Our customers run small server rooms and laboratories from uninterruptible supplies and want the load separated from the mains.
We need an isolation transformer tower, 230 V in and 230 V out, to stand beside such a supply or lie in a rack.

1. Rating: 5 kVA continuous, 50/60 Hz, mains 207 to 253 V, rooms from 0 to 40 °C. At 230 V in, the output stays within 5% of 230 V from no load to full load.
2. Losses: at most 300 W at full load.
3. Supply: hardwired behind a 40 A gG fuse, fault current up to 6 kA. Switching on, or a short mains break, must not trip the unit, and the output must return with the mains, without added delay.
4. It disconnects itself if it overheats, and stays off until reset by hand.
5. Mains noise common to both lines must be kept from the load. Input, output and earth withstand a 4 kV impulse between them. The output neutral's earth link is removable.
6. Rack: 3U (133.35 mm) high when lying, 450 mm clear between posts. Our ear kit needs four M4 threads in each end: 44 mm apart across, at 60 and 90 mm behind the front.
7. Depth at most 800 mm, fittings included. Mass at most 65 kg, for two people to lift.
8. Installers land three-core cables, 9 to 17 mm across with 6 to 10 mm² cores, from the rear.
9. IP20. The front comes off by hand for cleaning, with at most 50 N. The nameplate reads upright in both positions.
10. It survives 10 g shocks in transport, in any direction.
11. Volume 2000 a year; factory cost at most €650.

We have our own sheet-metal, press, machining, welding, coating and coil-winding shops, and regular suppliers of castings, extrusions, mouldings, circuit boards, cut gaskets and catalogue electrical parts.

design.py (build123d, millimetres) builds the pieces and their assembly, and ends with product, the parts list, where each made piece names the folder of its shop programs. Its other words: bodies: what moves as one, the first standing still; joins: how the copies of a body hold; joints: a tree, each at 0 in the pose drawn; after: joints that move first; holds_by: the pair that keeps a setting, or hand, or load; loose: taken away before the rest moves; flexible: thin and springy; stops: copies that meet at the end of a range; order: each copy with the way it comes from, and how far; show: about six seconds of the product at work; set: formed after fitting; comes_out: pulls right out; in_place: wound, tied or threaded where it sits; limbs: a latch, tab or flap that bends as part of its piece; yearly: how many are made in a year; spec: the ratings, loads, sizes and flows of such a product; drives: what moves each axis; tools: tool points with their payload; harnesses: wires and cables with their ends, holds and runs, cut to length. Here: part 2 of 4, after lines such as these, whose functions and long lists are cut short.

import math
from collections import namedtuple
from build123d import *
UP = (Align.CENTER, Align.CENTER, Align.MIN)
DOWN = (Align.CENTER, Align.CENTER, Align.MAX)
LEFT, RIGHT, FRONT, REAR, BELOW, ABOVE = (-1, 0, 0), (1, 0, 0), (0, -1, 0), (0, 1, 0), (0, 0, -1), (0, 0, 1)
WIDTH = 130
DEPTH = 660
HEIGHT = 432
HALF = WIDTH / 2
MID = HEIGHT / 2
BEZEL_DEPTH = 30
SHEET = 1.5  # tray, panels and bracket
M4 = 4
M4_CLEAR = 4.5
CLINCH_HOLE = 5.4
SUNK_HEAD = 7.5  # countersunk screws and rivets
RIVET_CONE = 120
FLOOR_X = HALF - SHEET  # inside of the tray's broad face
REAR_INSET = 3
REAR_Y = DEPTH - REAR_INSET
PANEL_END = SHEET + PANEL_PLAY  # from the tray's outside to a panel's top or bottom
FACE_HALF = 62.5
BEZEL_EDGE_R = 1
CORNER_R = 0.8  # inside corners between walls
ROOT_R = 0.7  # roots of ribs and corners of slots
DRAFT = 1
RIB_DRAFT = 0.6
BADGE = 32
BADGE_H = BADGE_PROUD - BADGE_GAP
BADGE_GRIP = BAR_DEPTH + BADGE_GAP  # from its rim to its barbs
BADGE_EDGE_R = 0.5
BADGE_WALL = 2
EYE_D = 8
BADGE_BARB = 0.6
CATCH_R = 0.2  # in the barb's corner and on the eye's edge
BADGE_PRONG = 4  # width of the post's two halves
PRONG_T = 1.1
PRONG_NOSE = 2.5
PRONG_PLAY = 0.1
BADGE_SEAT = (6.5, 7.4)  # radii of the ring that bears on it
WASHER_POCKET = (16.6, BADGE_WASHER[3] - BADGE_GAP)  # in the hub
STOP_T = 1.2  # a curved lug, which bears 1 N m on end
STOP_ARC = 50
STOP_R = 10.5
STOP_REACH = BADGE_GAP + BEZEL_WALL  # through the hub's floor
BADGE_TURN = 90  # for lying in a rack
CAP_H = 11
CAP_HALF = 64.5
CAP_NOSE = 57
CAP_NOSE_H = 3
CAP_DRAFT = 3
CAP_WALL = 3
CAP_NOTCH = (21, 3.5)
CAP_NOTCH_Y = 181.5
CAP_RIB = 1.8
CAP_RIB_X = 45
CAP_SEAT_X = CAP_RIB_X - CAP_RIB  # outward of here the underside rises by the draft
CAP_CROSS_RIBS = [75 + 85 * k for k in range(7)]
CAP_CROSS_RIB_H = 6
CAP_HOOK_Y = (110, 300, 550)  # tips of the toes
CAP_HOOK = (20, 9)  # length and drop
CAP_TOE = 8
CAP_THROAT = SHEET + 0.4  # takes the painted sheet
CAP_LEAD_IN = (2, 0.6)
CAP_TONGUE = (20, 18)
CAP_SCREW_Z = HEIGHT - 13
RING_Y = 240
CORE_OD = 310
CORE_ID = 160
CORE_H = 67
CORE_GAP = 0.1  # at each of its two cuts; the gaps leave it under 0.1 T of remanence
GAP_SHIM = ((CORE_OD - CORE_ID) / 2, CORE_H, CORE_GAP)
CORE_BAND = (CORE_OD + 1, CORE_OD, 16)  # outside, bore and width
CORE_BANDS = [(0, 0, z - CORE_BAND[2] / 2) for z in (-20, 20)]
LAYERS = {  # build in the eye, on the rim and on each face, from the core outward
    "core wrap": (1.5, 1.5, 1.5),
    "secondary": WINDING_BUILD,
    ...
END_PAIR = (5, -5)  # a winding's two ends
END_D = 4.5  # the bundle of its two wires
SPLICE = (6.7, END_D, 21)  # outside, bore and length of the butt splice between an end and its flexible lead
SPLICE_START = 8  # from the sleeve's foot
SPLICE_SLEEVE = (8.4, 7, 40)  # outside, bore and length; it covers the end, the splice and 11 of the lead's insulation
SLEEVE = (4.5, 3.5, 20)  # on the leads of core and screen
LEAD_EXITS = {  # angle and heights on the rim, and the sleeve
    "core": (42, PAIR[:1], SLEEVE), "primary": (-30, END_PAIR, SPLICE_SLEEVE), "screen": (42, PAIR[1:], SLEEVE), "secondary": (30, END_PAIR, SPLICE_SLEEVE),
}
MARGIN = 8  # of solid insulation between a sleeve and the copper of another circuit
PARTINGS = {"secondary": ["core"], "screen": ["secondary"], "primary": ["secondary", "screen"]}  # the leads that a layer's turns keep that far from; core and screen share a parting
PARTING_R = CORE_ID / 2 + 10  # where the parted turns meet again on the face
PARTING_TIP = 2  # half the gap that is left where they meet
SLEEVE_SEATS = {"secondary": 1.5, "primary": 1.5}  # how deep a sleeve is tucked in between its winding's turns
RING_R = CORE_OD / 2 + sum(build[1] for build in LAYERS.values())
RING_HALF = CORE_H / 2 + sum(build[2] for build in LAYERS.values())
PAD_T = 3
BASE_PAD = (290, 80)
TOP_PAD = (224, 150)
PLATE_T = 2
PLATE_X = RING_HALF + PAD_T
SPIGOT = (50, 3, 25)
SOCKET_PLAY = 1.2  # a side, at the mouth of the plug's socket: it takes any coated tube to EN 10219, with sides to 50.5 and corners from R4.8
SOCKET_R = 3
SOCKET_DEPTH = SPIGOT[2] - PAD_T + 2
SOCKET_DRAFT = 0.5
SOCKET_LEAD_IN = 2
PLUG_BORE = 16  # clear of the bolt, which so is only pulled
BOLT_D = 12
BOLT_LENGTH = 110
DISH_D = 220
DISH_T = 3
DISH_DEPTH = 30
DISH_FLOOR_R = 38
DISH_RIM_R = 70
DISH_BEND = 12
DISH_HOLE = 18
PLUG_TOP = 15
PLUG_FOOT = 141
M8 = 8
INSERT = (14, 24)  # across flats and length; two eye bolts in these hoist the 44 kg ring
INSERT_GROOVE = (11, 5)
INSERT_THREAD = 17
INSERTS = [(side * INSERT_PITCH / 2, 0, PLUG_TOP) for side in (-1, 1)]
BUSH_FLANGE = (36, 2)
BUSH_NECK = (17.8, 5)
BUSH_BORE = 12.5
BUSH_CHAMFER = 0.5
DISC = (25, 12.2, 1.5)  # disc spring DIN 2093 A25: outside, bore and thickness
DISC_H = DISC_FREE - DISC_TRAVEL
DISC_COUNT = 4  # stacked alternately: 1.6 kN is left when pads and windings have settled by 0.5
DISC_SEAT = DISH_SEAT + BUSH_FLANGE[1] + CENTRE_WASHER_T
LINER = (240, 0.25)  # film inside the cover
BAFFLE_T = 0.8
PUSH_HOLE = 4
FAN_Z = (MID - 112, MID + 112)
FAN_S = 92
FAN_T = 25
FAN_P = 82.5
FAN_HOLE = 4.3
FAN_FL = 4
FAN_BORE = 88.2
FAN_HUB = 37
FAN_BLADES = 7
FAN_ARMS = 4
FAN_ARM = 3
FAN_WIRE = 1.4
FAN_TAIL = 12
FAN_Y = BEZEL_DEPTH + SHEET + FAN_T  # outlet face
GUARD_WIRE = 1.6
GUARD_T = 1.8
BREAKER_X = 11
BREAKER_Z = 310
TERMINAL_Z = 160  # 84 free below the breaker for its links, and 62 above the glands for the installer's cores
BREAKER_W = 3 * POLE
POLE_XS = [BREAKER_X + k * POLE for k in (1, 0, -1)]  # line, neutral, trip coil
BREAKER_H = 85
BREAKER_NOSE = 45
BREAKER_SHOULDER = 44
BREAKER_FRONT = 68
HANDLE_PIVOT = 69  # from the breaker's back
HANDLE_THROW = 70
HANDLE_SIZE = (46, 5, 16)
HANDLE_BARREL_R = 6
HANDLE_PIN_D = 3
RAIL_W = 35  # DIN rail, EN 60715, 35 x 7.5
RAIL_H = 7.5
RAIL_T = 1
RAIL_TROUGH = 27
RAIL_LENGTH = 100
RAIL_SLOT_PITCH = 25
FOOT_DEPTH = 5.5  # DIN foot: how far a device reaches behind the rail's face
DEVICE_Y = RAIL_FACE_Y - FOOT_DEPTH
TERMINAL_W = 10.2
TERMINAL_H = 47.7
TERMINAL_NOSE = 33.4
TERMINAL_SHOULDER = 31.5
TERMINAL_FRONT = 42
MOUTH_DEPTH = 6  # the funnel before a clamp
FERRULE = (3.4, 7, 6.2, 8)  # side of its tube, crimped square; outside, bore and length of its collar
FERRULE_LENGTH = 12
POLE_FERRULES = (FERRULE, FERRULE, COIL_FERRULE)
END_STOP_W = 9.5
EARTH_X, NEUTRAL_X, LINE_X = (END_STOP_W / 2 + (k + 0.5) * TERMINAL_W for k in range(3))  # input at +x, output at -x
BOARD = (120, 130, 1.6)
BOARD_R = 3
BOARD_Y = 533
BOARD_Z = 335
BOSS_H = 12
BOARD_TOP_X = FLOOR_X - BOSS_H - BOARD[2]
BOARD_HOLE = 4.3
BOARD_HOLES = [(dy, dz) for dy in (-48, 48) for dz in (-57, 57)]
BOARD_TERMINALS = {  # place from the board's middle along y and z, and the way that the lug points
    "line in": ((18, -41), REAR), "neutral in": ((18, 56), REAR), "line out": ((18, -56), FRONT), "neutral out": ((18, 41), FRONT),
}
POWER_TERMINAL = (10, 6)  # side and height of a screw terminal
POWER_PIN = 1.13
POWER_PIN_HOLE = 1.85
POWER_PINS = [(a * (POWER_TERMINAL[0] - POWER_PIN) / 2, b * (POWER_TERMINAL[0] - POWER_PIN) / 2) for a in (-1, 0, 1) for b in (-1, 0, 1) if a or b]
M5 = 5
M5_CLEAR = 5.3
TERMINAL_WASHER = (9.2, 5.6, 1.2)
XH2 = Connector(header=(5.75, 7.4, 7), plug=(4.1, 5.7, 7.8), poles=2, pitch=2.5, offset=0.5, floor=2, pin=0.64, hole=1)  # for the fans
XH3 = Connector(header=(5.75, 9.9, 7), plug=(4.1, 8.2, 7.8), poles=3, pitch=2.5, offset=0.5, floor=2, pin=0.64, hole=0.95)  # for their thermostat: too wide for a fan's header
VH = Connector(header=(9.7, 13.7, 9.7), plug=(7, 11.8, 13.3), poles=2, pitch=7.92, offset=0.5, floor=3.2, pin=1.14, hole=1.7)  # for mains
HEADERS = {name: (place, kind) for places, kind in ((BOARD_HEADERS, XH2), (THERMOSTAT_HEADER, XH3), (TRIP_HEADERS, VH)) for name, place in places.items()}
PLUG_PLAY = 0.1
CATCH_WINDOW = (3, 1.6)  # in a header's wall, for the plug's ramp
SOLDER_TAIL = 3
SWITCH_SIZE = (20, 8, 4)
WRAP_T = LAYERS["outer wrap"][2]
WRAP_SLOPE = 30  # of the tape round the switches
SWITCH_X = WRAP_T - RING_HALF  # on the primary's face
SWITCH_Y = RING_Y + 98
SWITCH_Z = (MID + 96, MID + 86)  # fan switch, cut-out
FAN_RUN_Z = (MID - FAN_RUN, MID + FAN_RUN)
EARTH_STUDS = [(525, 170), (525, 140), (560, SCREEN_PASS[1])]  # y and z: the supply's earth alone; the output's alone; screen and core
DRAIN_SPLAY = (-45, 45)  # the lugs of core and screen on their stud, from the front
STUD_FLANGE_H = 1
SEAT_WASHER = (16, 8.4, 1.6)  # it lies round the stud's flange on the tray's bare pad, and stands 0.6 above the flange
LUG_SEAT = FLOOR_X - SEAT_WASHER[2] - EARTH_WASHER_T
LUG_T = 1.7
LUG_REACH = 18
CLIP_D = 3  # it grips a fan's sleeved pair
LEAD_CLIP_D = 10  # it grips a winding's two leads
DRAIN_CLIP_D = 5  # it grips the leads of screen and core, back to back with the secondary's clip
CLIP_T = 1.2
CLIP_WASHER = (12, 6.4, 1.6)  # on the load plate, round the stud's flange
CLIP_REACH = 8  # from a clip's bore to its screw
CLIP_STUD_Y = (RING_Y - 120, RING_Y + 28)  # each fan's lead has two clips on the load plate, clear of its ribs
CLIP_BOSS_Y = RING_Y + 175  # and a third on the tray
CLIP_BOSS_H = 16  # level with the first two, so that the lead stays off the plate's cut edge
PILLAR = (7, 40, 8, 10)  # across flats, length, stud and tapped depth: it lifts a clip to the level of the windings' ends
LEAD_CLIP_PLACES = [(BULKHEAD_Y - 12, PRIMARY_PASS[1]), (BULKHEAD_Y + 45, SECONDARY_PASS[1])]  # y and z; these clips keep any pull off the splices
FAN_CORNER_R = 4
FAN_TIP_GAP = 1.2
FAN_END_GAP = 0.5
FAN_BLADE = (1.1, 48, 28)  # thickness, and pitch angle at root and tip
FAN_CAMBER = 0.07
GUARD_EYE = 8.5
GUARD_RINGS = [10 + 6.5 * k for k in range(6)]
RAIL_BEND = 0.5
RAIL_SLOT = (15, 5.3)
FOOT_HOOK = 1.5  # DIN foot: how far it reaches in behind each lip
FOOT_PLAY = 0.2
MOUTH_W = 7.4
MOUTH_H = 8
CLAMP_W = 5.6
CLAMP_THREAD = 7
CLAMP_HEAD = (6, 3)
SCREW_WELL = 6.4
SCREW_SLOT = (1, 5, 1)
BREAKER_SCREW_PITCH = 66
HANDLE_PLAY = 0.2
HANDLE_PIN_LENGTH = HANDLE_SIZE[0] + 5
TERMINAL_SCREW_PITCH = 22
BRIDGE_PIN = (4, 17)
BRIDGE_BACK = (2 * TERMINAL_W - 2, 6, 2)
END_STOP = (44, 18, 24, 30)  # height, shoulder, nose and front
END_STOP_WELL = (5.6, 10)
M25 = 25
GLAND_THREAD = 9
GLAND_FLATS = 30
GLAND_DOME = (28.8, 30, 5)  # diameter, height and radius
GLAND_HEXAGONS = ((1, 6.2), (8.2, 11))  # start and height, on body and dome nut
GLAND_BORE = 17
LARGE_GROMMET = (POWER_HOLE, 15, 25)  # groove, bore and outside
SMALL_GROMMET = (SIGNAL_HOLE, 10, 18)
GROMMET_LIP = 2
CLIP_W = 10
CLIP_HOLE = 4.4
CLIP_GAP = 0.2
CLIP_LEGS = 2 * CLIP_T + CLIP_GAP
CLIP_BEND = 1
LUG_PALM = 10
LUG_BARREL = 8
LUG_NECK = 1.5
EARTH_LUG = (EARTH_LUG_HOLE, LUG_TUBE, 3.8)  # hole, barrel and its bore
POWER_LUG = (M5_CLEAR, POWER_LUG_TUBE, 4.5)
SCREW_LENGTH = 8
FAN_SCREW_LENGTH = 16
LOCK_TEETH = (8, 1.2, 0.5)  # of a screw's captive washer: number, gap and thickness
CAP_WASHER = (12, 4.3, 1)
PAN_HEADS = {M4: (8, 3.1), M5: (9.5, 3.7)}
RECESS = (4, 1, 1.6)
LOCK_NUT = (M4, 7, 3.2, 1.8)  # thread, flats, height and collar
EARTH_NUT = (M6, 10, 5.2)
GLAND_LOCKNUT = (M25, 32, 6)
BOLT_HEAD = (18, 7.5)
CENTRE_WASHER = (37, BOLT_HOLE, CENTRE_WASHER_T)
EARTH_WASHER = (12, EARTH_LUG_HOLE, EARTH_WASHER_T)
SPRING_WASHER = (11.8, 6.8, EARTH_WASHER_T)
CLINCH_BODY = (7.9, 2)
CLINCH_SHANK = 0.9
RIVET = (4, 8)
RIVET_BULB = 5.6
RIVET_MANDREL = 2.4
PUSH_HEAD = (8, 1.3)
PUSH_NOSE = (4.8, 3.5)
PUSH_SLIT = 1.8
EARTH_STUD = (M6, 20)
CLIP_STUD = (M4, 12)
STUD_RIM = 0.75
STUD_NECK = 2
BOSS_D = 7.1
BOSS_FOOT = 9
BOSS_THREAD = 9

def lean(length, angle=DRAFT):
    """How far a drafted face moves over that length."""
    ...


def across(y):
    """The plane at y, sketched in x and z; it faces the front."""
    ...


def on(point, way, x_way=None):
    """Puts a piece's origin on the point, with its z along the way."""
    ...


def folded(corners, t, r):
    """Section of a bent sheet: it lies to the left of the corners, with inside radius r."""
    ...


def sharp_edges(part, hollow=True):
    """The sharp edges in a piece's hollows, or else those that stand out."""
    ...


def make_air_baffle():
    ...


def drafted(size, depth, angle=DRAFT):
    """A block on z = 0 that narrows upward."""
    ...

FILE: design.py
def make_badge():
    """Its rim lies on z = 0 and its face looks up; the lettering is left off."""
    r, roof, tip = EYE_D / 2 - PRONG_PLAY, BADGE_H - BADGE_WALL, -BADGE_GRIP - PRONG_NOSE
    with BuildPart() as badge:
        with BuildSketch():
            RectangleRounded(BADGE, BADGE, BEZEL_EDGE_R)
        extrude(amount=BADGE_H, taper=2 * DRAFT)
        fillet(badge.edges().group_by(Axis.Z)[-1], BADGE_EDGE_R)
        with BuildSketch():
            RectangleRounded(BADGE - 2 * BADGE_WALL, BADGE - 2 * BADGE_WALL, CORNER_R)
        extrude(amount=roof, taper=2 * DRAFT, mode=Mode.SUBTRACT)
        fillet(sharp_edges(badge.part), ROOT_R)
        with BuildSketch(Plane.XZ):  # split post with its barb
            Polygon((r - PRONG_T, roof), (r - PRONG_T + lean(roof - tip, RIB_DRAFT), tip), (r - BADGE_BARB / 2, tip), (r + BADGE_BARB, -BADGE_GRIP - BADGE_BARB),
                    (r + BADGE_BARB, -BADGE_GRIP), (r, -BADGE_GRIP), (r, -WASHER_POCKET[1]), (r + BADGE_BARB, 0), (r + BADGE_BARB + lean(roof), roof), align=None)
        revolve(axis=Axis.Z)
        with BuildSketch(Plane.XY.offset(tip)):
            with GridLocations(0, 2 * BADGE_PRONG, 1, 2):
                Rectangle(2 * EYE_D, BADGE_PRONG)
        extrude(amount=roof - tip, taper=DRAFT, mode=Mode.SUBTRACT)
        with BuildSketch(Plane.XY.offset(roof)):  # stop lug
            with BuildLine(mode=Mode.PRIVATE) as lug:
                CenterArc((0, 0), STOP_R, BADGE_TURN - STOP_ARC / 2, STOP_ARC)
            SlotArc(lug.wire(), STOP_T)
        extrude(amount=-roof - STOP_REACH, taper=RIB_DRAFT)
        with BuildSketch(Plane.XZ):  # seat of the wave washer
            inner, outer = BADGE_SEAT
            Polygon((inner, 0), (outer, 0), (outer + lean(roof), roof), (inner - lean(roof), roof), align=None)
        revolve(axis=Axis.Z)
        for radius in (ROOT_R, ROOT_R, CATCH_R):  # roots, shoulders, barbs
            fillet(sharp_edges(badge.part).group_by(Axis.Z)[-1], radius)
    return badge.part


def cap_shell(inset):
    """The cap's outer body, or with an inset the room under its walls."""
    with BuildPart() as shell:
        with BuildSketch():
            half = [(FACE_HALF - inset, 3 * inset), (CAP_HALF - inset, BEZEL_DEPTH), (CAP_HALF - inset, DEPTH - inset)]
            Polygon(*half, *[(-x, y) for x, y in half[::-1]], align=None)
        extrude(amount=CAP_H - inset, taper=CAP_DRAFT)
        with BuildSketch(Plane.YZ):  # sloping nose
            Polygon((0, CAP_NOSE_H - inset), (CAP_NOSE, CAP_H - inset), (0, CAP_H), align=None)
        extrude(amount=HALF, both=True, mode=Mode.SUBTRACT)
    return shell.part


def under_cap():
    """The room under the cap. It rises to each side, so that the long ribs bear and the rim leaves a shadow gap."""
    with BuildPart() as room:
        with BuildSketch(across(DEPTH / 2)):
            half = [(WIDTH, -WIDTH), (WIDTH, lean(WIDTH - CAP_SEAT_X)), (CAP_SEAT_X, 0)]
            Polygon(*half, *[(-x, z) for x, z in half[::-1]], align=None)
        extrude(amount=DEPTH, both=True)
    return room.part


def cap_throats(length):
    """The room over the toes of the right-hand hooks, for that length; it widens outward by the draft."""
    run, fall = CAP_LEAD_IN
    with BuildSketch() as throat:
        Polygon((CAP_TOE, 0), (-run, 0), (-run, -CAP_THROAT - 2 * fall), (run, -CAP_THROAT), (CAP_TOE, -CAP_THROAT), align=None)
        offset(amount=lean(length), kind=Kind.INTERSECTION)
        fillet(throat.vertices().group_by(Axis.X)[-1], ROOT_R)
    with BuildPart() as throats:
        with BuildSketch(Plane.YZ.offset(CAP_SEAT_X + length)):
            with Locations(*[(y, 0) for y in CAP_HOOK_Y]):
                add(throat.sketch)
        extrude(amount=-length, taper=DRAFT)
    return throats.part


def cap_notches():
    """A notch in each side wall."""
    with BuildPart() as notches:
        with BuildSketch():
            with Locations((-CAP_HALF, CAP_NOTCH_Y), (CAP_HALF, CAP_NOTCH_Y)):
                Rectangle(3 * CAP_WALL, CAP_NOTCH[0])
        extrude(amount=CAP_NOTCH[1], taper=CAP_DRAFT)
        fillet(notches.edges().group_by(Axis.Z)[-1].filter_by(Axis.X), ROOT_R)
    return notches.part


def make_tower_cap():
    """Its long ribs lie on z = 0, with the nose at y = 0."""
    roof, (length, drop) = CAP_H - CAP_WALL, CAP_HOOK
    with BuildPart() as spines:  # two long ribs, each with three hooks that slide under the tray's top
        with BuildSketch(Plane.YZ.offset(CAP_SEAT_X)):
            start, end = CAP_NOSE + CAP_WALL, DEPTH - CAP_WALL / 2
            Polygon((start, roof), (start + roof, 0), (end, 0), (end, roof), align=None)
            with Locations(*[(y, 0) for y in CAP_HOOK_Y]):
                Polygon((0, 0), (lean(drop, CAP_DRAFT), -drop), (length - lean(drop, CAP_DRAFT), -drop), (length, 0), align=None)
        extrude(amount=2 * CAP_RIB, dir=Vector(1, 0, lean(1)).normalized())
        with BuildSketch(Plane.XZ):
            with Locations((CAP_RIB_X, 0)):
                tip = CAP_RIB / 2 - lean(roof + drop, RIB_DRAFT)
                Polygon((-CAP_RIB / 2, roof), (-tip, -drop), (tip, -drop), (CAP_RIB / 2, roof), align=None)
        extrude(amount=-DEPTH, mode=Mode.INTERSECT)
        add(cap_throats(CAP_TOE), mode=Mode.SUBTRACT)
        mirror(about=Plane.YZ)
    with BuildPart() as cap:
        add(cap_shell(0))
        fillet(cap.edges().filter_by(lambda e: min(v.Z for v in e.vertices()) > 1 and abs(e.center().Y - CAP_NOSE) > 1), BEZEL_EDGE_R)
        add([cap_shell(CAP_WALL), under_cap()], mode=Mode.SUBTRACT)
        add(spines.part)
        with Locations(*[on((0, y, roof), BELOW) for y in CAP_CROSS_RIBS]):
            add(drafted((2 * CAP_HALF - CAP_WALL, CAP_RIB), CAP_CROSS_RIB_H))
        with Locations(on((0, DEPTH - REAR_INSET / 2, 0), BELOW)):  # forked tongue for the locking screw
            add(drafted((CAP_TONGUE[0], REAR_INSET), CAP_TONGUE[1], RIB_DRAFT))
        fillet(sharp_edges(cap.part), ROOT_R)
        add(cap_notches(), mode=Mode.SUBTRACT)
        with BuildSketch(across(REAR_Y)):
            with Locations((0, CAP_SCREW_Z - HEIGHT)):
                Circle(M4_CLEAR / 2)
                mouth = M4_CLEAR / 2 + lean(CAP_TOE, CAP_DRAFT)
                Polygon((-M4_CLEAR / 2, 0), (-mouth, -CAP_TOE), (mouth, -CAP_TOE), (M4_CLEAR / 2, 0), align=None)
        extrude(amount=-REAR_INSET, mode=Mode.SUBTRACT)
    return cap.part


# Toroid: its axis is z, its middle the origin


def ring_section(count):
    """Section of the core with its first count layers."""
    eye, rim, face = (sum(build[k] for build in list(LAYERS.values())[:count]) for k in range(3))
    inner, outer = CORE_ID / 2 - eye, CORE_OD / 2 + rim
    with BuildSketch() as section:
        with Locations(((inner + outer) / 2, 0)):
            Rectangle(outer - inner, CORE_H + 2 * face)
        if count:
            fillet(section.vertices().group_by(Axis.X)[0], face)
            fillet(section.vertices().group_by(Axis.X)[-1], rim)
    return section.sketch


def lead_exit(name, k):
    """Where a lead leaves the rim of the core or of a winding, with z pointing outward."""
    angle, heights, _ = LEAD_EXITS[name]
    r = CORE_OD / 2 + sum(build[1] for build in list(LAYERS.values())[:["core", *LAYERS].index(name)])
    return Rot(0, 0, angle) * on((r - SLEEVE_SEATS.get(name, 0), 0, heights[k]), RIGHT)


def ring_shell(index):
    """The room of one layer, all round."""
    with BuildPart() as shell:
        with BuildSketch(Plane.XZ):
            add(ring_section(index + 1))
            add(ring_section(index), mode=Mode.SUBTRACT)
        revolve(axis=Axis.Z)
    return shell.part


def parting(sleeve):
    """The gap that turns leave round a foreign lead on the rim, at +x. They meet again at the rim's lower edge, and toward the eye on the upper face"""
    side = sleeve[0] / 2 + MARGIN
    with BuildPart() as gap:
        with BuildSketch():
            half = [(RING_R + 1, side), (CORE_OD / 2 - 1, side), (PARTING_R, PARTING_TIP)]
            Polygon(*half, *[(r, -y) for r, y in half[::-1]], align=None)
        extrude(amount=RING_HALF, both=True)
        with BuildSketch(Plane.YZ):
            half = [(PARTING_TIP, PARTING_TIP - CORE_H / 2), (side, -MARGIN), (side, RING_HALF)]
            Polygon(*half, *[(-y, z) for y, z in half[::-1]], align=None)
        extrude(amount=RING_R + 1, mode=Mode.INTERSECT)
    return gap.part


def partings(name):
    """All the gaps in one copper layer."""
    with BuildPart() as gaps:
        for angle, _, sleeve in (LEAD_EXITS[lead] for lead in PARTINGS[name]):
            with Locations(Rot(0, 0, angle)):
                add(parting(sleeve))
    return gaps.part


def margin_pads(name):
    """Patches of aramid paper that fill those wedges; the tape under the copper layer is built up with them"""
    with BuildPart() as pads:
        add(ring_shell(list(LAYERS).index(name)))
        add(partings(name), mode=Mode.INTERSECT)
    return pads.part

def ring_layer(name):
    """One layer as the shell that it fills; the sleeves of the layers under it pass through insulation alone."""
    names = list(LAYERS)
    index = names.index(name)
    with BuildPart() as layer:
        add(ring_shell(index))
        if name in PARTINGS:
            add(partings(name), mode=Mode.SUBTRACT)
        elif name != names[-1]:
            add(margin_pads(names[index + 1]))
        for angle, heights, sleeve in (LEAD_EXITS[inner] for inner in ["core", *names[:index]] if inner in LEAD_EXITS):
            with Locations(*[Rot(0, 0, angle) * on((CORE_OD / 2 - 1, 0, z), RIGHT) for z in heights]):
                Cylinder(sleeve[0] / 2, RING_R - CORE_OD / 2 + 2, align=UP, mode=Mode.SUBTRACT)
        if name in SLEEVE_SEATS:  # its two ends stand out into their splices
            with Locations(*[lead_exit(name, k) for k in range(len(END_PAIR))]):
                Cylinder(SPLICE_SLEEVE[0] / 2, SPLICE_SLEEVE[2], align=UP, mode=Mode.SUBTRACT)
                Cylinder(END_D / 2, SPLICE_START + SPLICE[2] / 2, align=UP)
    return layer.part


def core_half(y):
    """What lies beyond a cut through the ring at y."""
    with BuildPart() as core:
        with BuildSketch():
            Circle(CORE_OD / 2)
            Circle(CORE_ID / 2, mode=Mode.SUBTRACT)
        extrude(amount=CORE_H / 2, both=True)
        split(bisect_by=across(y), keep=Keep.BOTTOM)
    return core.part


def make_core():
    """One of its two halves."""
    return core_half(CORE_GAP / 2)


def make_gap_shim():
    with BuildPart() as shim:
        Box(*GAP_SHIM, align=UP)
    return shim.part


def make_core_wrap():
    with BuildPart() as wrap:
        add(ring_layer("core wrap"))
        with Locations(*CORE_BANDS):
            add(flat_ring(*CORE_BAND), mode=Mode.SUBTRACT)
    return wrap.part


def make_primary_winding():
    return ring_layer("primary")


def make_inner_barrier():
    return ring_layer("inner barrier")


def make_screen_winding():
    """Film-covered copper foil, lapped round the ring and earthed at one end, so that it is no shorted turn."""
    return ring_layer("screen")


def make_outer_barrier():
    return ring_layer("outer barrier")


def make_secondary_winding():
    return ring_layer("secondary")


def make_outer_wrap():
    """It is lapped over the two thermal switches, which so feel the copper and not the cooling air."""
    length, width, height = SWITCH_SIZE
    foot = [size + 2 * lean(height, WRAP_SLOPE) for size in (length, SWITCH_Z[0] - SWITCH_Z[1] + width)]
    with BuildPart() as wrap:
        add(ring_layer("outer wrap"))
        with Locations((SWITCH_Y - RING_Y, MID - sum(SWITCH_Z) / 2, -SWITCH_X)):
            add(drafted([size + 2 * WRAP_T / math.cos(math.radians(WRAP_SLOPE)) for size in foot], height + WRAP_T, WRAP_SLOPE))
            add(drafted(foot, height, WRAP_SLOPE), mode=Mode.SUBTRACT)
        with BuildSketch(Plane.YZ.offset(SWITCH_Y - RING_Y)):
            with Locations(*[(MID - z, height / 2 - SWITCH_X) for z in SWITCH_Z]):
                SlotCenterToCenter(FAN_WIRE, FAN_WIRE)
        extrude(amount=length, mode=Mode.SUBTRACT)
    return wrap.part


def insert_form():
    """The outside of a lifting insert, from z = 0 down: a hexagon against turning, a groove against pulling out."""
    flats, length = INSERT
    with BuildPart() as form:
        with BuildSketch():
            RegularPolygon(flats / 2, 6, major_radius=False)
        extrude(amount=-length)
        with Locations((0, 0, INSERT_GROOVE[1] - length)):
            add(flat_ring(2 * flats, *INSERT_GROOVE), mode=Mode.SUBTRACT)
    return form.part


def make_centre_plug():
    """Its foot flares out under the ring, so that the ring can hang from it, and has a socket for the spigot."""
    with BuildPart() as plug:
        with BuildSketch(Plane.XZ):
            with Locations((PLUG_BORE / 2, -RING_HALF)):
                Rectangle((PLUG_FOOT - PLUG_BORE) / 2, RING_HALF + PLUG_TOP, align=Align.MIN)
            add(ring_section(len(LAYERS)), mode=Mode.SUBTRACT)
        revolve(axis=Axis.Z)
        for flare, depth, angle in ((0, SOCKET_DEPTH, SOCKET_DRAFT), (SOCKET_LEAD_IN, SOCKET_LEAD_IN + 1, 45)):
            side = SPIGOT[0] + 2 * (SOCKET_PLAY + flare)
            with BuildSketch(Plane.XY.offset(-RING_HALF)):
                RectangleRounded(side, side, SOCKET_R + flare)
            extrude(amount=depth, taper=angle, mode=Mode.SUBTRACT)
        with Locations(*INSERTS):
            add(insert_form(), mode=Mode.SUBTRACT)
    return plug.part


def flat_ring(outside, inside, t):
    with BuildPart() as ring:
        with BuildSketch():
            Circle(outside / 2)
            Circle(inside / 2, mode=Mode.SUBTRACT)
        extrude(amount=t)
    return ring.part


def wave_washer(outside, inside, t, height):
    wave = (height - t) / 2
    angles = [math.radians(a) for a in range(0, 360, 10)]
    rims = [Edge.make_spline([(d / 2 * math.cos(a), d / 2 * math.sin(a), wave + wave * math.cos(3 * a)) for a in angles], periodic=True) for d in (inside, outside)]
    with BuildPart() as washer:
        extrude(Face.make_surface_from_curves(*rims), amount=t, dir=ABOVE)
    return washer.part


def make_base_pad():
    return flat_ring(*BASE_PAD, PAD_T)


def make_top_pad():
    return flat_ring(*TOP_PAD, PAD_T)


def dish_form(diameter):
    """The dished sheet out to that diameter; the rim's underside lies on z = 0."""
    shift = DISH_T * math.tan(math.atan2(DISH_DEPTH, DISH_RIM_R - DISH_FLOOR_R) / 2)
    under = [(0, -DISH_DEPTH), (DISH_FLOOR_R, -DISH_DEPTH), (DISH_RIM_R, 0), (diameter / 2, 0)]
    over = [(diameter / 2, DISH_T), (DISH_RIM_R - shift, DISH_T), (DISH_FLOOR_R - shift, DISH_T - DISH_DEPTH), (0, DISH_T - DISH_DEPTH)]
    with BuildPart() as dish:
        with BuildSketch(Plane.XZ) as section:
            Polygon(*under, *over, align=None)
            for corner, r in ((under[1], DISH_BEND + DISH_T), (over[2], DISH_BEND), (under[2], DISH_BEND), (over[1], DISH_BEND + DISH_T)):
                fillet(section.vertices().sort_by_distance(corner)[0], r)
        revolve(axis=Axis.Z)
    return dish.part


def make_clamp_dish():
    with BuildPart() as dish:
        add(dish_form(DISH_D))
        Hole(DISH_HOLE / 2)
    return dish.part


def make_insulating_bush():
    """Keeps the dish off the bolt; the flange's underside lies on z = 0."""
    with BuildPart() as bush:
        Cylinder(BUSH_FLANGE[0] / 2, BUSH_FLANGE[1], align=UP)
        Cylinder(BUSH_NECK[0] / 2, BUSH_NECK[1], align=DOWN)
        chamfer(bush.edges().group_by(Axis.Z)[0], BUSH_CHAMFER)
        Hole(BUSH_BORE / 2)
    return bush.part


def make_cover_liner():
    """Keeps a dented cover off the bolt's end, where it would close a turn round the core."""
    with BuildPart() as liner:
        Cylinder(LINER[0] / 2, LINER[1], align=UP)
    return liner.part


def make_auxiliary_board():
    """The bare board: it taps the mains through two fuses, one for the fans' 24 V module and one for the breaker's trip coil."""
    with BuildPart() as board:
        with BuildSketch():
            RectangleRounded(*BOARD[:2], BOARD_R)
            with Locations(*BOARD_HOLES):
                Circle(BOARD_HOLE / 2, mode=Mode.SUBTRACT)
            with Locations(*[(dy, -dz) for (dy, dz), _ in BOARD_TERMINALS.values()]):
                Circle(M5_CLEAR / 2, mode=Mode.SUBTRACT)
                with Locations(*POWER_PINS):
                    Circle(POWER_PIN_HOLE / 2, mode=Mode.SUBTRACT)
            for (dy, dz), kind in HEADERS.values():
                with Locations((dy, -dz)), GridLocations(0, kind.pitch, 1, kind.poles):
                    Circle(kind.hole / 2, mode=Mode.SUBTRACT)
        extrude(amount=BOARD[2])
    return board.part


# Bought units


def make_fan_frame():
    with BuildPart() as frame:
        with BuildSketch(Plane.XY, Plane.XY.offset(FAN_T - FAN_FL)):
            RectangleRounded(FAN_S, FAN_S, FAN_CORNER_R)
        extrude(amount=FAN_FL)
        with Locations((0, 0, FAN_T / 2)):
            Cylinder(FAN_S / 2 - 0.2, FAN_T)
            Cylinder(FAN_BORE / 2, FAN_T, mode=Mode.SUBTRACT)
        with Locations((0, 0, FAN_ARM / 2)):
            Cylinder(FAN_HUB / 2, FAN_ARM)  # motor's base, with the circuit board inside
        reach = (FAN_BORE + 1 - FAN_HUB) / 2 + 1
        for k in range(FAN_ARMS):
            with Locations(Location((0, 0, 0), (0, 0, 360 / FAN_ARMS * k - 90)) * Location((FAN_HUB / 2 - 1 + reach / 2, 0, FAN_ARM / 2))):
                Box(reach, 2 * FAN_WIRE + 1.4, FAN_ARM)
        with Locations(*[(x, y, FAN_T / 2) for x in (-FAN_P / 2, FAN_P / 2) for y in (-FAN_P / 2, FAN_P / 2)]):
            Cylinder(FAN_HOLE / 2, FAN_T, mode=Mode.SUBTRACT)
        with Locations((0, -FAN_HUB / 2 + 1 - FAN_S / 2, FAN_WIRE / 2)):
            Box(2 * FAN_WIRE + 0.1, FAN_S, FAN_WIRE + 0.1, mode=Mode.SUBTRACT)  # the leads' channel, out through the flange
    return frame.part


def make_fan_rotor():
    height, middle, tip = FAN_T - FAN_ARM - 2 * FAN_END_GAP, (FAN_T + FAN_ARM) / 2, FAN_BORE / 2 - FAN_TIP_GAP
    thickness, *pitches = FAN_BLADE
    with BuildPart() as blade:
        for r, pitch in zip((FAN_HUB / 2 - FAN_END_GAP, FAN_S / 2), map(math.radians, pitches)):
            chord = (height - 4 * FAN_END_GAP) / math.sin(pitch)
            with BuildSketch(Plane((r, 0, middle), (0, math.cos(pitch), math.sin(pitch)), RIGHT)):
                with BuildLine():
                    for rise in (0, thickness):
                        ThreePointArc((-chord / 2, 0), (0, FAN_CAMBER * chord + rise), (chord / 2, 0))
                make_face()
        loft()
        with Locations((0, 0, middle)):
            Cylinder(tip, height, mode=Mode.INTERSECT)
    with BuildPart() as rotor:
        with Locations((0, 0, middle)):
            Cylinder(FAN_HUB / 2, height)
        fillet(rotor.edges().group_by(Axis.Z)[-1], FAN_ARM / 2)
        with PolarLocations(0, FAN_BLADES):
            add(blade.part)
    return rotor.part


def make_fan_leads():
    start, end = -FAN_HUB / 2 + 0.9, -FAN_S / 2 - FAN_TAIL
    with BuildPart() as leads:
        with Locations(*[Location((x, (start + end) / 2, FAN_WIRE / 2), (90, 0, 0)) for x in (-FAN_WIRE / 2, FAN_WIRE / 2)]):
            Cylinder(FAN_WIRE / 2 - 0.02, start - end)
    return leads.part


def make_fan_guard():
    """Welded wire rings on a cross, with four eyes that lie on z = 0."""
    start, end = GUARD_RINGS[0] - GUARD_WIRE, FAN_P / math.sqrt(2) - (GUARD_EYE + M4_CLEAR) / 4
    with BuildPart() as guard:
        with GridLocations(FAN_P, FAN_P, 2, 2):
            add(flat_ring(GUARD_EYE, M4_CLEAR, GUARD_T))
        with Locations(*[Rot(0, 0, 45 + 90 * k) * on((start, 0, GUARD_T / 2), RIGHT, BELOW) for k in range(4)]):
            Cylinder(GUARD_WIRE / 2, end - start, align=UP)
        with Locations((0, 0, GUARD_T / 2 + 0.75 * GUARD_WIRE)):
            for r in GUARD_RINGS:
                Torus(r, GUARD_WIRE / 2)
    return guard.part


def make_rail():
    with BuildPart() as rail:
        half = [(RAIL_TROUGH / 2, 0), (RAIL_TROUGH / 2, RAIL_H - RAIL_T), (RAIL_W / 2, RAIL_H - RAIL_T)]
        extrude(Plane.YZ * folded([(-y, z) for y, z in half[::-1]] + half, RAIL_T, RAIL_BEND), RAIL_LENGTH / 2, both=True)
        with BuildSketch():
            with GridLocations(RAIL_SLOT_PITCH, 0, RAIL_LENGTH // RAIL_SLOT_PITCH, 1):
                SlotOverall(*RAIL_SLOT)
        extrude(amount=RAIL_T, mode=Mode.SUBTRACT)
    return rail.part


def mouth_height(shoulder):
    """From a rail device's back to the middle of its wire entries."""
    return 0.55 * shoulder + FOOT_DEPTH


def clamps(width, ferrules):
    """For each pole of a rail device, its place along the rail and how far its clamps stand open."""
    return [(width * ((k + 0.5) / len(ferrules) - 0.5), ferrule[0]) for k, ferrule in enumerate(ferrules)]


def rail_device(width, height, shoulder, nose, front, ferrules=(), screw_pitch=0):
    """A case with a DIN foot on z = 0, the rail along x, and for each pole two wire entries and two screw wells."""
    with BuildPart() as case:
        Box(width, height, shoulder + FOOT_DEPTH, align=UP)
        Box(width, nose, front + FOOT_DEPTH, align=UP)
        Box(width, RAIL_W - 2 * FOOT_HOOK, FOOT_DEPTH, align=UP, mode=Mode.SUBTRACT)
        with Locations((0, 0, FOOT_DEPTH)):
            Box(width, RAIL_W + FOOT_PLAY, RAIL_T + FOOT_PLAY, align=DOWN, mode=Mode.SUBTRACT)
        for x, gap in clamps(width, ferrules):
            with Locations((x, 0, mouth_height(shoulder))), GridLocations(0, height, 1, 2):
                Box(MOUTH_W, 2 * MOUTH_DEPTH, MOUTH_H, mode=Mode.SUBTRACT)
                Box(CLAMP_W, 2 * (MOUTH_DEPTH + FERRULE_LENGTH), gap, mode=Mode.SUBTRACT)
            with Locations((x, 0, mouth_height(shoulder) + gap / 2 + CLAMP_THREAD)), GridLocations(0, screw_pitch, 1, 2):
                Cylinder(SCREW_WELL / 2, front, align=UP, mode=Mode.SUBTRACT)
                Cylinder(M4 / 2, CLAMP_THREAD, align=DOWN, mode=Mode.SUBTRACT)
    return case.part


def make_clamp_screw():
    with BuildPart() as screw:
        Cylinder(CLAMP_HEAD[0] / 2, CLAMP_HEAD[1], align=UP)
        Cylinder(M4 / 2, SCREW_LENGTH, align=DOWN)
        chamfer(screw.edges().group_by(Axis.Z)[0] + screw.edges().group_by(Axis.Z)[-1], M4 / 10)
        with Locations((0, 0, CLAMP_HEAD[1])):
            Box(*SCREW_SLOT, align=DOWN, mode=Mode.SUBTRACT)
    return screw.part


def make_breaker_case():
    """Two poles, and beside them a third that holds the trip coil."""
    with BuildPart() as case:
        add(rail_device(BREAKER_W, BREAKER_H, BREAKER_SHOULDER, BREAKER_NOSE, BREAKER_FRONT, POLE_FERRULES, BREAKER_SCREW_PITCH))
        with BuildSketch(Plane.YZ):  # the handle's pocket, whose flanks are its stops
            with Locations((0, HANDLE_PIVOT)):
                Circle(HANDLE_BARREL_R + HANDLE_PLAY)
                for turn in (-HANDLE_THROW / 2, 0, HANDLE_THROW / 2):
                    Rectangle(*HANDLE_SIZE[1:], rotation=turn, align=(Align.CENTER, Align.MIN))
        extrude(amount=HANDLE_SIZE[0] / 2 + HANDLE_PLAY, both=True, mode=Mode.SUBTRACT)
        with Locations(on((0, 0, HANDLE_PIVOT), RIGHT)):
            Cylinder(HANDLE_PIN_D / 2, HANDLE_PIN_LENGTH + 2 * HANDLE_PLAY, mode=Mode.SUBTRACT)
    return case.part


def make_breaker_handle():
    """Drawn up, switched on."""
    with BuildPart() as handle:
        with BuildSketch(Plane.YZ) as side:
            with Locations((0, HANDLE_PIVOT)):
                Circle(HANDLE_BARREL_R)
                Rectangle(*HANDLE_SIZE[1:], rotation=-HANDLE_THROW / 2, align=(Align.CENTER, Align.MIN))
            fillet(side.vertices().sort_by(Axis.Y)[-2:], 1.5)
        extrude(amount=HANDLE_SIZE[0] / 2, both=True)
        with Locations(on((0, 0, HANDLE_PIVOT), RIGHT)):
            Cylinder(HANDLE_PIN_D / 2 - 0.03, HANDLE_PIN_LENGTH)
    return handle.part


def make_rail_terminal():
    with BuildPart() as terminal:
        add(rail_device(TERMINAL_W, TERMINAL_H, TERMINAL_SHOULDER, TERMINAL_NOSE, TERMINAL_FRONT, [FERRULE], TERMINAL_SCREW_PITCH))
        with Locations((0, 0, TERMINAL_FRONT + FOOT_DEPTH)):  # shaft for a bridge
            Hole(BRIDGE_PIN[0] / 2, BRIDGE_PIN[1] + 1)
    return terminal.part


def make_ferrule(sizes=FERRULE):
    """With the strands in its tube; the collar stands on z = 0."""
    side, outside, bore, height = sizes
    with BuildPart() as ferrule:
        Cylinder(outside / 2, height, align=UP)
        chamfer(ferrule.edges().group_by(Axis.Z)[0], outside - bore)
        with Locations((0, 0, height)):
            Hole(bore / 2, 0.75 * height)
        Box(side, side, FERRULE_LENGTH, align=DOWN)
    return ferrule.part


def make_neutral_bridge():
    with BuildPart() as bridge:
        Box(*BRIDGE_BACK, align=UP)
        with GridLocations(TERMINAL_W, 0, 2, 1):
            Cylinder(BRIDGE_PIN[0] / 2, BRIDGE_PIN[1], align=DOWN)
    return bridge.part


def make_end_stop():
    with BuildPart() as stop:
        add(rail_device(END_STOP_W, *END_STOP))
        with Locations((0, 0, END_STOP[-1] + FOOT_DEPTH)):  # well of the clamping screw
            Hole(END_STOP_WELL[0] / 2, END_STOP_WELL[1])
    return stop.part


def hexagon(flats, height):
    """A hexagon on z = 0 with its corners turned off."""
    with BuildPart() as prism:
        Cylinder(0.578 * flats, height, align=UP)
        chamfer(prism.edges().filter_by(GeomType.CIRCLE), 0.06 * flats)
        with BuildSketch():
            RegularPolygon(flats / 2, 6, major_radius=False)
        extrude(amount=height, mode=Mode.INTERSECT)
    return prism.part


def make_gland_body():
    """Gland M25 x 1.5 with its dome nut and seals; the shoulder lies on z = 0."""
    dome_d, dome_h, dome_r = GLAND_DOME
    with BuildPart() as gland:
        Cylinder(dome_d / 2, dome_h, align=UP)
        fillet(gland.edges().group_by(Axis.Z)[-1], dome_r)
        Cylinder(GLAND_FLATS / 2, GLAND_HEXAGONS[0][0], align=UP)
        for z, height in GLAND_HEXAGONS:
            with Locations((0, 0, z)):
                add(hexagon(GLAND_FLATS, height))
        Cylinder(M25 / 2, GLAND_THREAD, align=DOWN)
        chamfer(gland.edges().group_by(Axis.Z)[0], 0.7)
        Hole(GLAND_BORE / 2)
    return gland.part


def nut(d, flats, height, collar=0):
    with BuildPart() as body:
        add(hexagon(flats, height))
        if collar:
            with Locations((0, 0, height)):
                Cone(0.47 * flats, 0.4 * flats, collar, align=UP)
        Hole(d / 2)
    return body.part


def make_gland_locknut():
    return nut(*GLAND_LOCKNUT)


def make_thermal_switch():
    with BuildPart() as switch:
        Box(*SWITCH_SIZE, align=UP)
        fillet(switch.edges().filter_by(Axis.X), 1.2)
    return switch.part


def make_power_terminal():
    """A tapped block on eight solder pins; the board's face is z = 0."""
    side, height = POWER_TERMINAL
    with BuildPart() as terminal:
        Box(side, side, height, align=UP)
        with Locations(*POWER_PINS):
            Box(POWER_PIN, POWER_PIN, SOLDER_TAIL, align=DOWN)
        Hole(M5 / 2)
    return terminal.part


def make_board_header(kind=XH2):
    with BuildPart() as header:
        with Locations((kind.offset, 0)):
            Box(*kind.header, align=UP)
            with Locations((0, 0, kind.floor)):
                Box(*[size + PLUG_PLAY for size in kind.plug], align=UP, mode=Mode.SUBTRACT)
                Box(kind.header[0], *[size + PLUG_PLAY for size in CATCH_WINDOW], align=(Align.MAX, Align.CENTER, Align.MIN), mode=Mode.SUBTRACT)
        with Locations((0, 0, -SOLDER_TAIL)), GridLocations(0, kind.pitch, 1, kind.poles):
            Box(kind.pin, kind.pin, SOLDER_TAIL + kind.header[2] - 1, align=UP)
    return header.part


def make_grommet(hole, bore, outside):
    """The sheet lies from z = 0 down."""
    with BuildPart() as grommet:
        with Locations((0, 0, GROMMET_LIP), (0, 0, -SHEET)):
            Cylinder(outside / 2, GROMMET_LIP, align=DOWN)
        fillet(grommet.edges().filter_by(GeomType.CIRCLE), 0.4 * GROMMET_LIP)
        Cylinder(hole / 2, SHEET, align=DOWN)
        Hole(bore / 2)
    return grommet.part


def make_cable_clip(d=CLIP_D):
    """A P-clip: the lead runs along y above the origin, the stud stands at +x."""
    r, b, reach = (d + CLIP_T) / 2, CLIP_BEND + CLIP_T / 2, d / 2 + CLIP_REACH
    loop_z, leg_z, end = r + CLIP_T / 2, 1.5 * CLIP_T + CLIP_GAP, reach + CLIP_W / 2
    fall = math.degrees(math.asin((loop_z - leg_z - b) / (r + b)))
    bend_x = (r + b) * math.cos(math.radians(fall))
    with BuildPart() as clip:
        with BuildLine(Plane.XZ) as path:
            Line((end, CLIP_T / 2), (0, CLIP_T / 2))
            CenterArc((0, loop_z), r, -90, -270 - fall)
            CenterArc((bend_x, leg_z + b), b, 180 - fall, 90 + fall)
            Line((bend_x, leg_z), (end, leg_z))
        with BuildSketch(Plane(origin=(end, 0, CLIP_T / 2), x_dir=REAR, z_dir=LEFT)):
            Rectangle(CLIP_W, CLIP_T)
        sweep(path=path.line)
        with Locations((reach, 0)):
            Hole(CLIP_HOLE / 2)
    return clip.part


def make_lug(hole, tube, bore):
    """A crimped ring terminal: the palm lies on z = 0, the wire leaves along +x."""
    with BuildPart() as lug:
        with BuildSketch():
            Circle(LUG_PALM / 2)
            Rectangle(LUG_PALM / 2 + LUG_NECK, LUG_PALM, align=(Align.MIN, Align.CENTER))
            Circle(hole / 2, mode=Mode.SUBTRACT)
        extrude(amount=LUG_T)
        for x, width, height, r in ((LUG_PALM / 2 + LUG_NECK - 0.1, LUG_PALM, LUG_T, 0.3), (LUG_REACH - LUG_BARREL, tube, tube, tube / 2 - 0.02)):
            with BuildSketch(Plane.YZ.offset(x)):
                RectangleRounded(width, height, r, align=(Align.CENTER, Align.MIN))
        loft()
        with Locations(on((LUG_REACH, 0, tube / 2), RIGHT)):
            Cylinder(tube / 2, LUG_BARREL, align=DOWN)
            Hole(bore / 2, LUG_BARREL - 1)
    return lug.part


# Fasteners


def cross_recess():
    length, width, depth = RECESS
    with BuildPart() as recess:
        for turn in (0, 90):
            Box(length, width, depth, rotation=(0, 0, turn), align=DOWN)
        Cone(length / 5, length / 2, depth, align=DOWN, mode=Mode.INTERSECT)
    return recess.part


def make_sunk_screw():
    with BuildPart() as screw:
        Cylinder(M4 / 2, SCREW_LENGTH, align=DOWN)
        chamfer(screw.edges().group_by(Axis.Z)[0], M4 / 10)
        Cone(M4 / 2, SUNK_HEAD / 2, (SUNK_HEAD - M4) / 2, align=DOWN)
        add(cross_recess(), mode=Mode.SUBTRACT)
    return screw.part


def make_pan_screw(d, length=SCREW_LENGTH):
    head_d, head_h = PAN_HEADS[d]
    with BuildPart() as screw:
        Cylinder(head_d / 2, head_h, align=UP)
        fillet(screw.edges().group_by(Axis.Z)[-1], head_d / 5)
        Cylinder(d / 2, length, align=DOWN)
        chamfer(screw.edges().group_by(Axis.Z)[0], d / 10)
        with Locations((0, 0, head_h)):
            add(cross_recess(), mode=Mode.SUBTRACT)
    return screw.part


def make_sems_screw(length=SCREW_LENGTH):
    """Its captive toothed washer lies on z = 0; it locks the screw and earths the sheet under it."""
    count, gap, t = LOCK_TEETH
    r = PAN_HEADS[M4][0] / 2
    with BuildPart() as screw:
        with BuildSketch():
            Circle(r)
            with PolarLocations(r, count):
                Rectangle(2 * gap, gap, mode=Mode.SUBTRACT)
        extrude(amount=t)
        with Locations((0, 0, t)):
            add(make_pan_screw(M4, length))
    return screw.part


def make_clinch_nut():
    with BuildPart() as clinch:
        Cylinder(CLINCH_BODY[0] / 2, CLINCH_BODY[1], align=UP)
        Cylinder(CLINCH_HOLE / 2, CLINCH_SHANK, align=DOWN)
        Hole(M4 / 2)
    return clinch.part


def make_blind_rivet():
    """Countersunk, as set in two sheets, with the mandrel's head inside."""
    grip, r, length, bulb, bore = PANEL_END + SHEET, RIVET[0] / 2, RIVET[1], RIVET_BULB / 2, RIVET_MANDREL / 2
    head = lean(SUNK_HEAD / 2 - r, 90 - RIVET_CONE / 2)
    with BuildPart() as rivet:
        with BuildSketch(Plane.XZ):
            Polygon((0, -head), (0, -length), (0.8 * r, -length), (bulb, -grip - 0.8 * r), (bulb, -grip), (r, -grip), (r, -head), (SUNK_HEAD / 2, 0), (bore, 0), (bore, -head), align=None)
        revolve(axis=Axis.Z)
    return rivet.part


def make_push_rivet():
    grip, r, (head_d, head_h), (barb_d, nose) = BAFFLE_T + PLATE_T, PUSH_HOLE / 2, PUSH_HEAD, PUSH_NOSE
    with BuildPart() as rivet:
        with BuildSketch(Plane.XZ):
            Polygon((0, head_h), (0, -grip - nose), (0.7 * r, -grip - nose), (barb_d / 2, -grip - nose / 12), (r, -grip), (r, 0),
                    (head_d / 2, 0), (head_d / 2, head_h / 2), (head_d / 3, head_h), align=None)
        revolve(axis=Axis.Z)
        Box(PUSH_SLIT, head_d, grip + nose, align=DOWN, mode=Mode.SUBTRACT)
    return rivet.part


def make_weld_stud(d, length):
    with BuildPart() as stud:
        Cylinder(d / 2 + STUD_RIM, STUD_FLANGE_H, align=UP)
        chamfer(stud.edges().group_by(Axis.Z)[-1], STUD_FLANGE_H / 4)
        Cylinder(0.445 * d, STUD_NECK, align=UP)
        with Locations((0, 0, STUD_NECK)):
            Cylinder(d / 2, length - STUD_NECK, align=UP)
        chamfer(stud.edges().group_by(Axis.Z)[-1], d / 10)
    return stud.part


def make_weld_boss(height):
    with BuildPart() as boss:
        Cylinder(BOSS_D / 2, height, align=UP)
        Cylinder(BOSS_FOOT / 2, STUD_FLANGE_H, align=UP)
        with Locations((0, 0, height)):
            Hole(M4 / 2, BOSS_THREAD)
    return boss.part


def make_clip_pillar():
    """A hexagon standoff on z = 0, with its stud below and a tapped hole above."""
    flats, length, stud, depth = PILLAR
    with BuildPart() as pillar:
        add(hexagon(flats, length))
        Cylinder(M4 / 2, stud, align=DOWN)
        chamfer(pillar.edges().group_by(Axis.Z)[0], M4 / 10)
        with Locations((0, 0, length)):
            Hole(M4 / 2, depth)
    return pillar.part


def make_lifting_insert():
    with BuildPart() as insert:
        add(insert_form())
        CounterSinkHole(M8 / 2, 0.55 * M8, INSERT_THREAD, 90)
    return insert.part


def make_centre_bolt():
    with BuildPart() as bolt:
        Cylinder(BOLT_D / 2, BOLT_LENGTH, align=DOWN)
        chamfer(bolt.edges().group_by(Axis.Z)[0], 0.6)
        add(hexagon(*BOLT_HEAD))
    return bolt.part


def make_disc_spring():
    """At its working height, with the outer edge on z = 0."""
    outside, bore, t = DISC
    with BuildPart() as disc:
        with BuildSketch(Plane.XZ):
            Polygon((outside / 2, 0), (outside / 2, t), (bore / 2, DISC_H), (bore / 2, DISC_H - t), align=None)
        revolve(axis=Axis.Z)
    return disc.part


def make_spring_washer(outside, inside, t):
    with BuildPart() as washer:
        add(flat_ring(outside, inside, t))
        with Locations(Location((outside / 2, 0, t / 2), (30, 0, 0))):
            Box(outside / 2, 0.4, 4 * t, mode=Mode.SUBTRACT)
    return washer.part


# Places

RING = on((0, RING_Y, MID), LEFT)
CORE_HALVES = [RING * Rot(0, 0, turn) for turn in (0, 180)]
FANS = [on((0, FAN_Y, z), FRONT, RIGHT if z < MID else LEFT) for z in FAN_Z]  # the leads leave toward the nearer end of the case
ENDS = ((0, BELOW, ABOVE), (HEIGHT, ABOVE, BELOW))  # the tray's bottom and top: height, outward, inward
TONGUE_SEAT = on((0, DEPTH - lean(HEIGHT - CAP_SCREW_Z - CAP_WASHER[0] / 2, RIB_DRAFT), CAP_SCREW_Z), REAR)
EARTH_LUGS = [on((LUG_SEAT, y, z), LEFT) for y, z in EARTH_STUDS[:2]]

DRAIN_LUGS = [on((LUG_SEAT - level * LUG_T, *EARTH_STUDS[2]), LEFT, FRONT) * Rot(0, 0, turn) for level, turn in enumerate(DRAIN_SPLAY)]
LUG_STACKS = [(y, z, LUG_SEAT - count * LUG_T) for count, (y, z) in zip((1, 1, len(DRAIN_LUGS)), EARTH_STUDS)]
TO_CLIP_SCREW, TO_LEAD_CLIP_SCREW, TO_DRAIN_CLIP_SCREW = (Pos(d / 2 + CLIP_REACH, 0) for d in (CLIP_D, LEAD_CLIP_D, DRAIN_CLIP_D))
FAN_RUNS = list(zip(FAN_RUN_Z, (ABOVE, BELOW)))  # the clips' legs point inward, clear of the tray's lips
CLIP_STUDS = [on((PLATE_X, y, z), LEFT, inward) * TO_CLIP_SCREW for z, inward in FAN_RUNS for y in CLIP_STUD_Y]
CLIP_BOSSES = [on((FLOOR_X, CLIP_BOSS_Y, z), LEFT, inward) * TO_CLIP_SCREW for z, inward in FAN_RUNS]
PILLAR_BOSSES = [on((FLOOR_X, *place), LEFT, BELOW) * TO_LEAD_CLIP_SCREW for place in LEAD_CLIP_PLACES]
STUD_SEATS = [stud * Pos(0, 0, CLIP_WASHER[2]) for stud in CLIP_STUDS]
BOSS_SEATS = [boss * Pos(0, 0, CLIP_BOSS_H) for boss in CLIP_BOSSES]
PILLAR_SEATS = [boss * Pos(0, 0, CLIP_BOSS_H + PILLAR[1]) for boss in PILLAR_BOSSES]
CLIPS = [seat * TO_CLIP_SCREW.inverse() for seat in STUD_SEATS + BOSS_SEATS]
LEAD_CLIPS = [seat * TO_LEAD_CLIP_SCREW.inverse() for seat in PILLAR_SEATS]
DRAIN_SEAT = PILLAR_SEATS[1] * Location((0, 0, CLIP_LEGS), (0, 0, 180))
DRAIN_CLIP = DRAIN_SEAT * TO_DRAIN_CLIP_SCREW.inverse()
CLIP_SCREWS = [seat * Pos(0, 0, CLIP_LEGS) for seat in (*BOSS_SEATS, PILLAR_SEATS[0], DRAIN_SEAT)]
END_STOPS = ([(side * (LINE_X + (TERMINAL_W + END_STOP_W) / 2), TERMINAL_Z) for side in (0, -1, 1)]
             + [(BREAKER_X + side * (BREAKER_W + END_STOP_W) / 2, BREAKER_Z) for side in (-1, 1)])
WINDING_ENDS = [RING * lead_exit(name, k) for name in SLEEVE_SEATS for k in range(len(END_PAIR))]
DISCS = [RING * Location((0, 0, DISC_SEAT + (k + k % 2) * DISC_H), (180 * (k % 2), 0, 0)) for k in range(DISC_COUNT)]
TERMINAL_MOUTH = (DEVICE_Y + mouth_height(TERMINAL_SHOULDER), TERMINAL_Z + TERMINAL_H / 2 - MOUTH_DEPTH)  # y and z at the foot of the upper funnels
BREAKER_MOUTH_Y = DEVICE_Y + mouth_height(BREAKER_SHOULDER)
BREAKER_MOUTH_RISE = BREAKER_H / 2 - MOUTH_DEPTH
TERMINAL_XS = [side * x for x in (LINE_X, NEUTRAL_X, EARTH_X) for side in (1, -1)]
BREAKER_ENTRIES = [[on((x, BREAKER_MOUTH_Y, BREAKER_Z + way[2] * BREAKER_MOUTH_RISE), way) for x in POLE_XS] for way in (ABOVE, BELOW)]
FERRULES = [on((x, *TERMINAL_MOUTH), ABOVE) for x in TERMINAL_XS] + [place for row in BREAKER_ENTRIES for place in row[:2]]
COIL_FERRULES = [row[2] for row in BREAKER_ENTRIES]
CLAMP_ROWS = [([(x, FERRULE) for x in TERMINAL_XS], TERMINAL_MOUTH[0], TERMINAL_Z, TERMINAL_SCREW_PITCH),
              (list(zip(POLE_XS, POLE_FERRULES)), BREAKER_MOUTH_Y, BREAKER_Z, BREAKER_SCREW_PITCH)]
CLAMP_SCREWS = [on((x, y + ferrule[0] / 2 + SCREW_LENGTH, z + end * pitch / 2), REAR) for poles, y, z, pitch in CLAMP_ROWS for end in (1, -1) for x, ferrule in poles]


def on_rail(x, z):
    return on((x, DEVICE_Y, z), REAR, LEFT)


def on_board(place, height=0, way=REAR):
    """That high over a place on the board's face."""
    return on((BOARD_TOP_X - height, BOARD_Y + place[0], BOARD_Z + place[1]), LEFT, way)


POWER_LUGS = [on_board(place, POWER_TERMINAL[1], way) for place, way in BOARD_TERMINALS.values()]

if __name__ == "__main__":
    sunk_screw, sems_screw, fan_screw, terminal_screw = make_sunk_screw(), make_sems_screw(), make_pan_screw(M4, FAN_SCREW_LENGTH), make_pan_screw(M5)
    clinch_nut, lock_nut, earth_nut, blind_rivet, push_rivet = make_clinch_nut(), nut(*LOCK_NUT), nut(*EARTH_NUT), make_blind_rivet(), make_push_rivet()
    earth_stud, clip_stud, board_boss, lifting_insert = make_weld_stud(*EARTH_STUD), make_weld_stud(*CLIP_STUD), make_weld_boss(BOSS_H), make_lifting_insert()
    earth_washer, spring_washer, terminal_washer = flat_ring(*EARTH_WASHER), make_spring_washer(*SPRING_WASHER), make_spring_washer(*TERMINAL_WASHER)
    earth_lug, power_lug, clip_washer = make_lug(*EARTH_LUG), make_lug(*POWER_LUG), flat_ring(*CLIP_WASHER)
    power_terminal, board_header, trip_header, thermostat_header = make_power_terminal(), make_board_header(), make_board_header(VH), make_board_header(XH3)
    fan_frame, fan_rotor, fan_leads, fan_guard = make_fan_frame(), make_fan_rotor(), make_fan_leads(), make_fan_guard()
    rail, terminal, end_stop, gland_body, gland_locknut = make_rail(), make_rail_terminal(), make_end_stop(), make_gland_body(), make_gland_locknut()
    large_grommet, small_grommet = make_grommet(*LARGE_GROMMET), make_grommet(*SMALL_GROMMET)
    air_baffle, cable_clip, thermal_switch, lead_sleeve = make_air_baffle(), make_cable_clip(), make_thermal_switch(), flat_ring(*SLEEVE)
    splice, splice_sleeve, ferrule, clamp_screw = flat_ring(*SPLICE), flat_ring(*SPLICE_SLEEVE), make_ferrule(), make_clamp_screw()
    centre_washer, disc_spring, seat_washer = flat_ring(*CENTRE_WASHER), make_disc_spring(), flat_ring(*SEAT_WASHER)
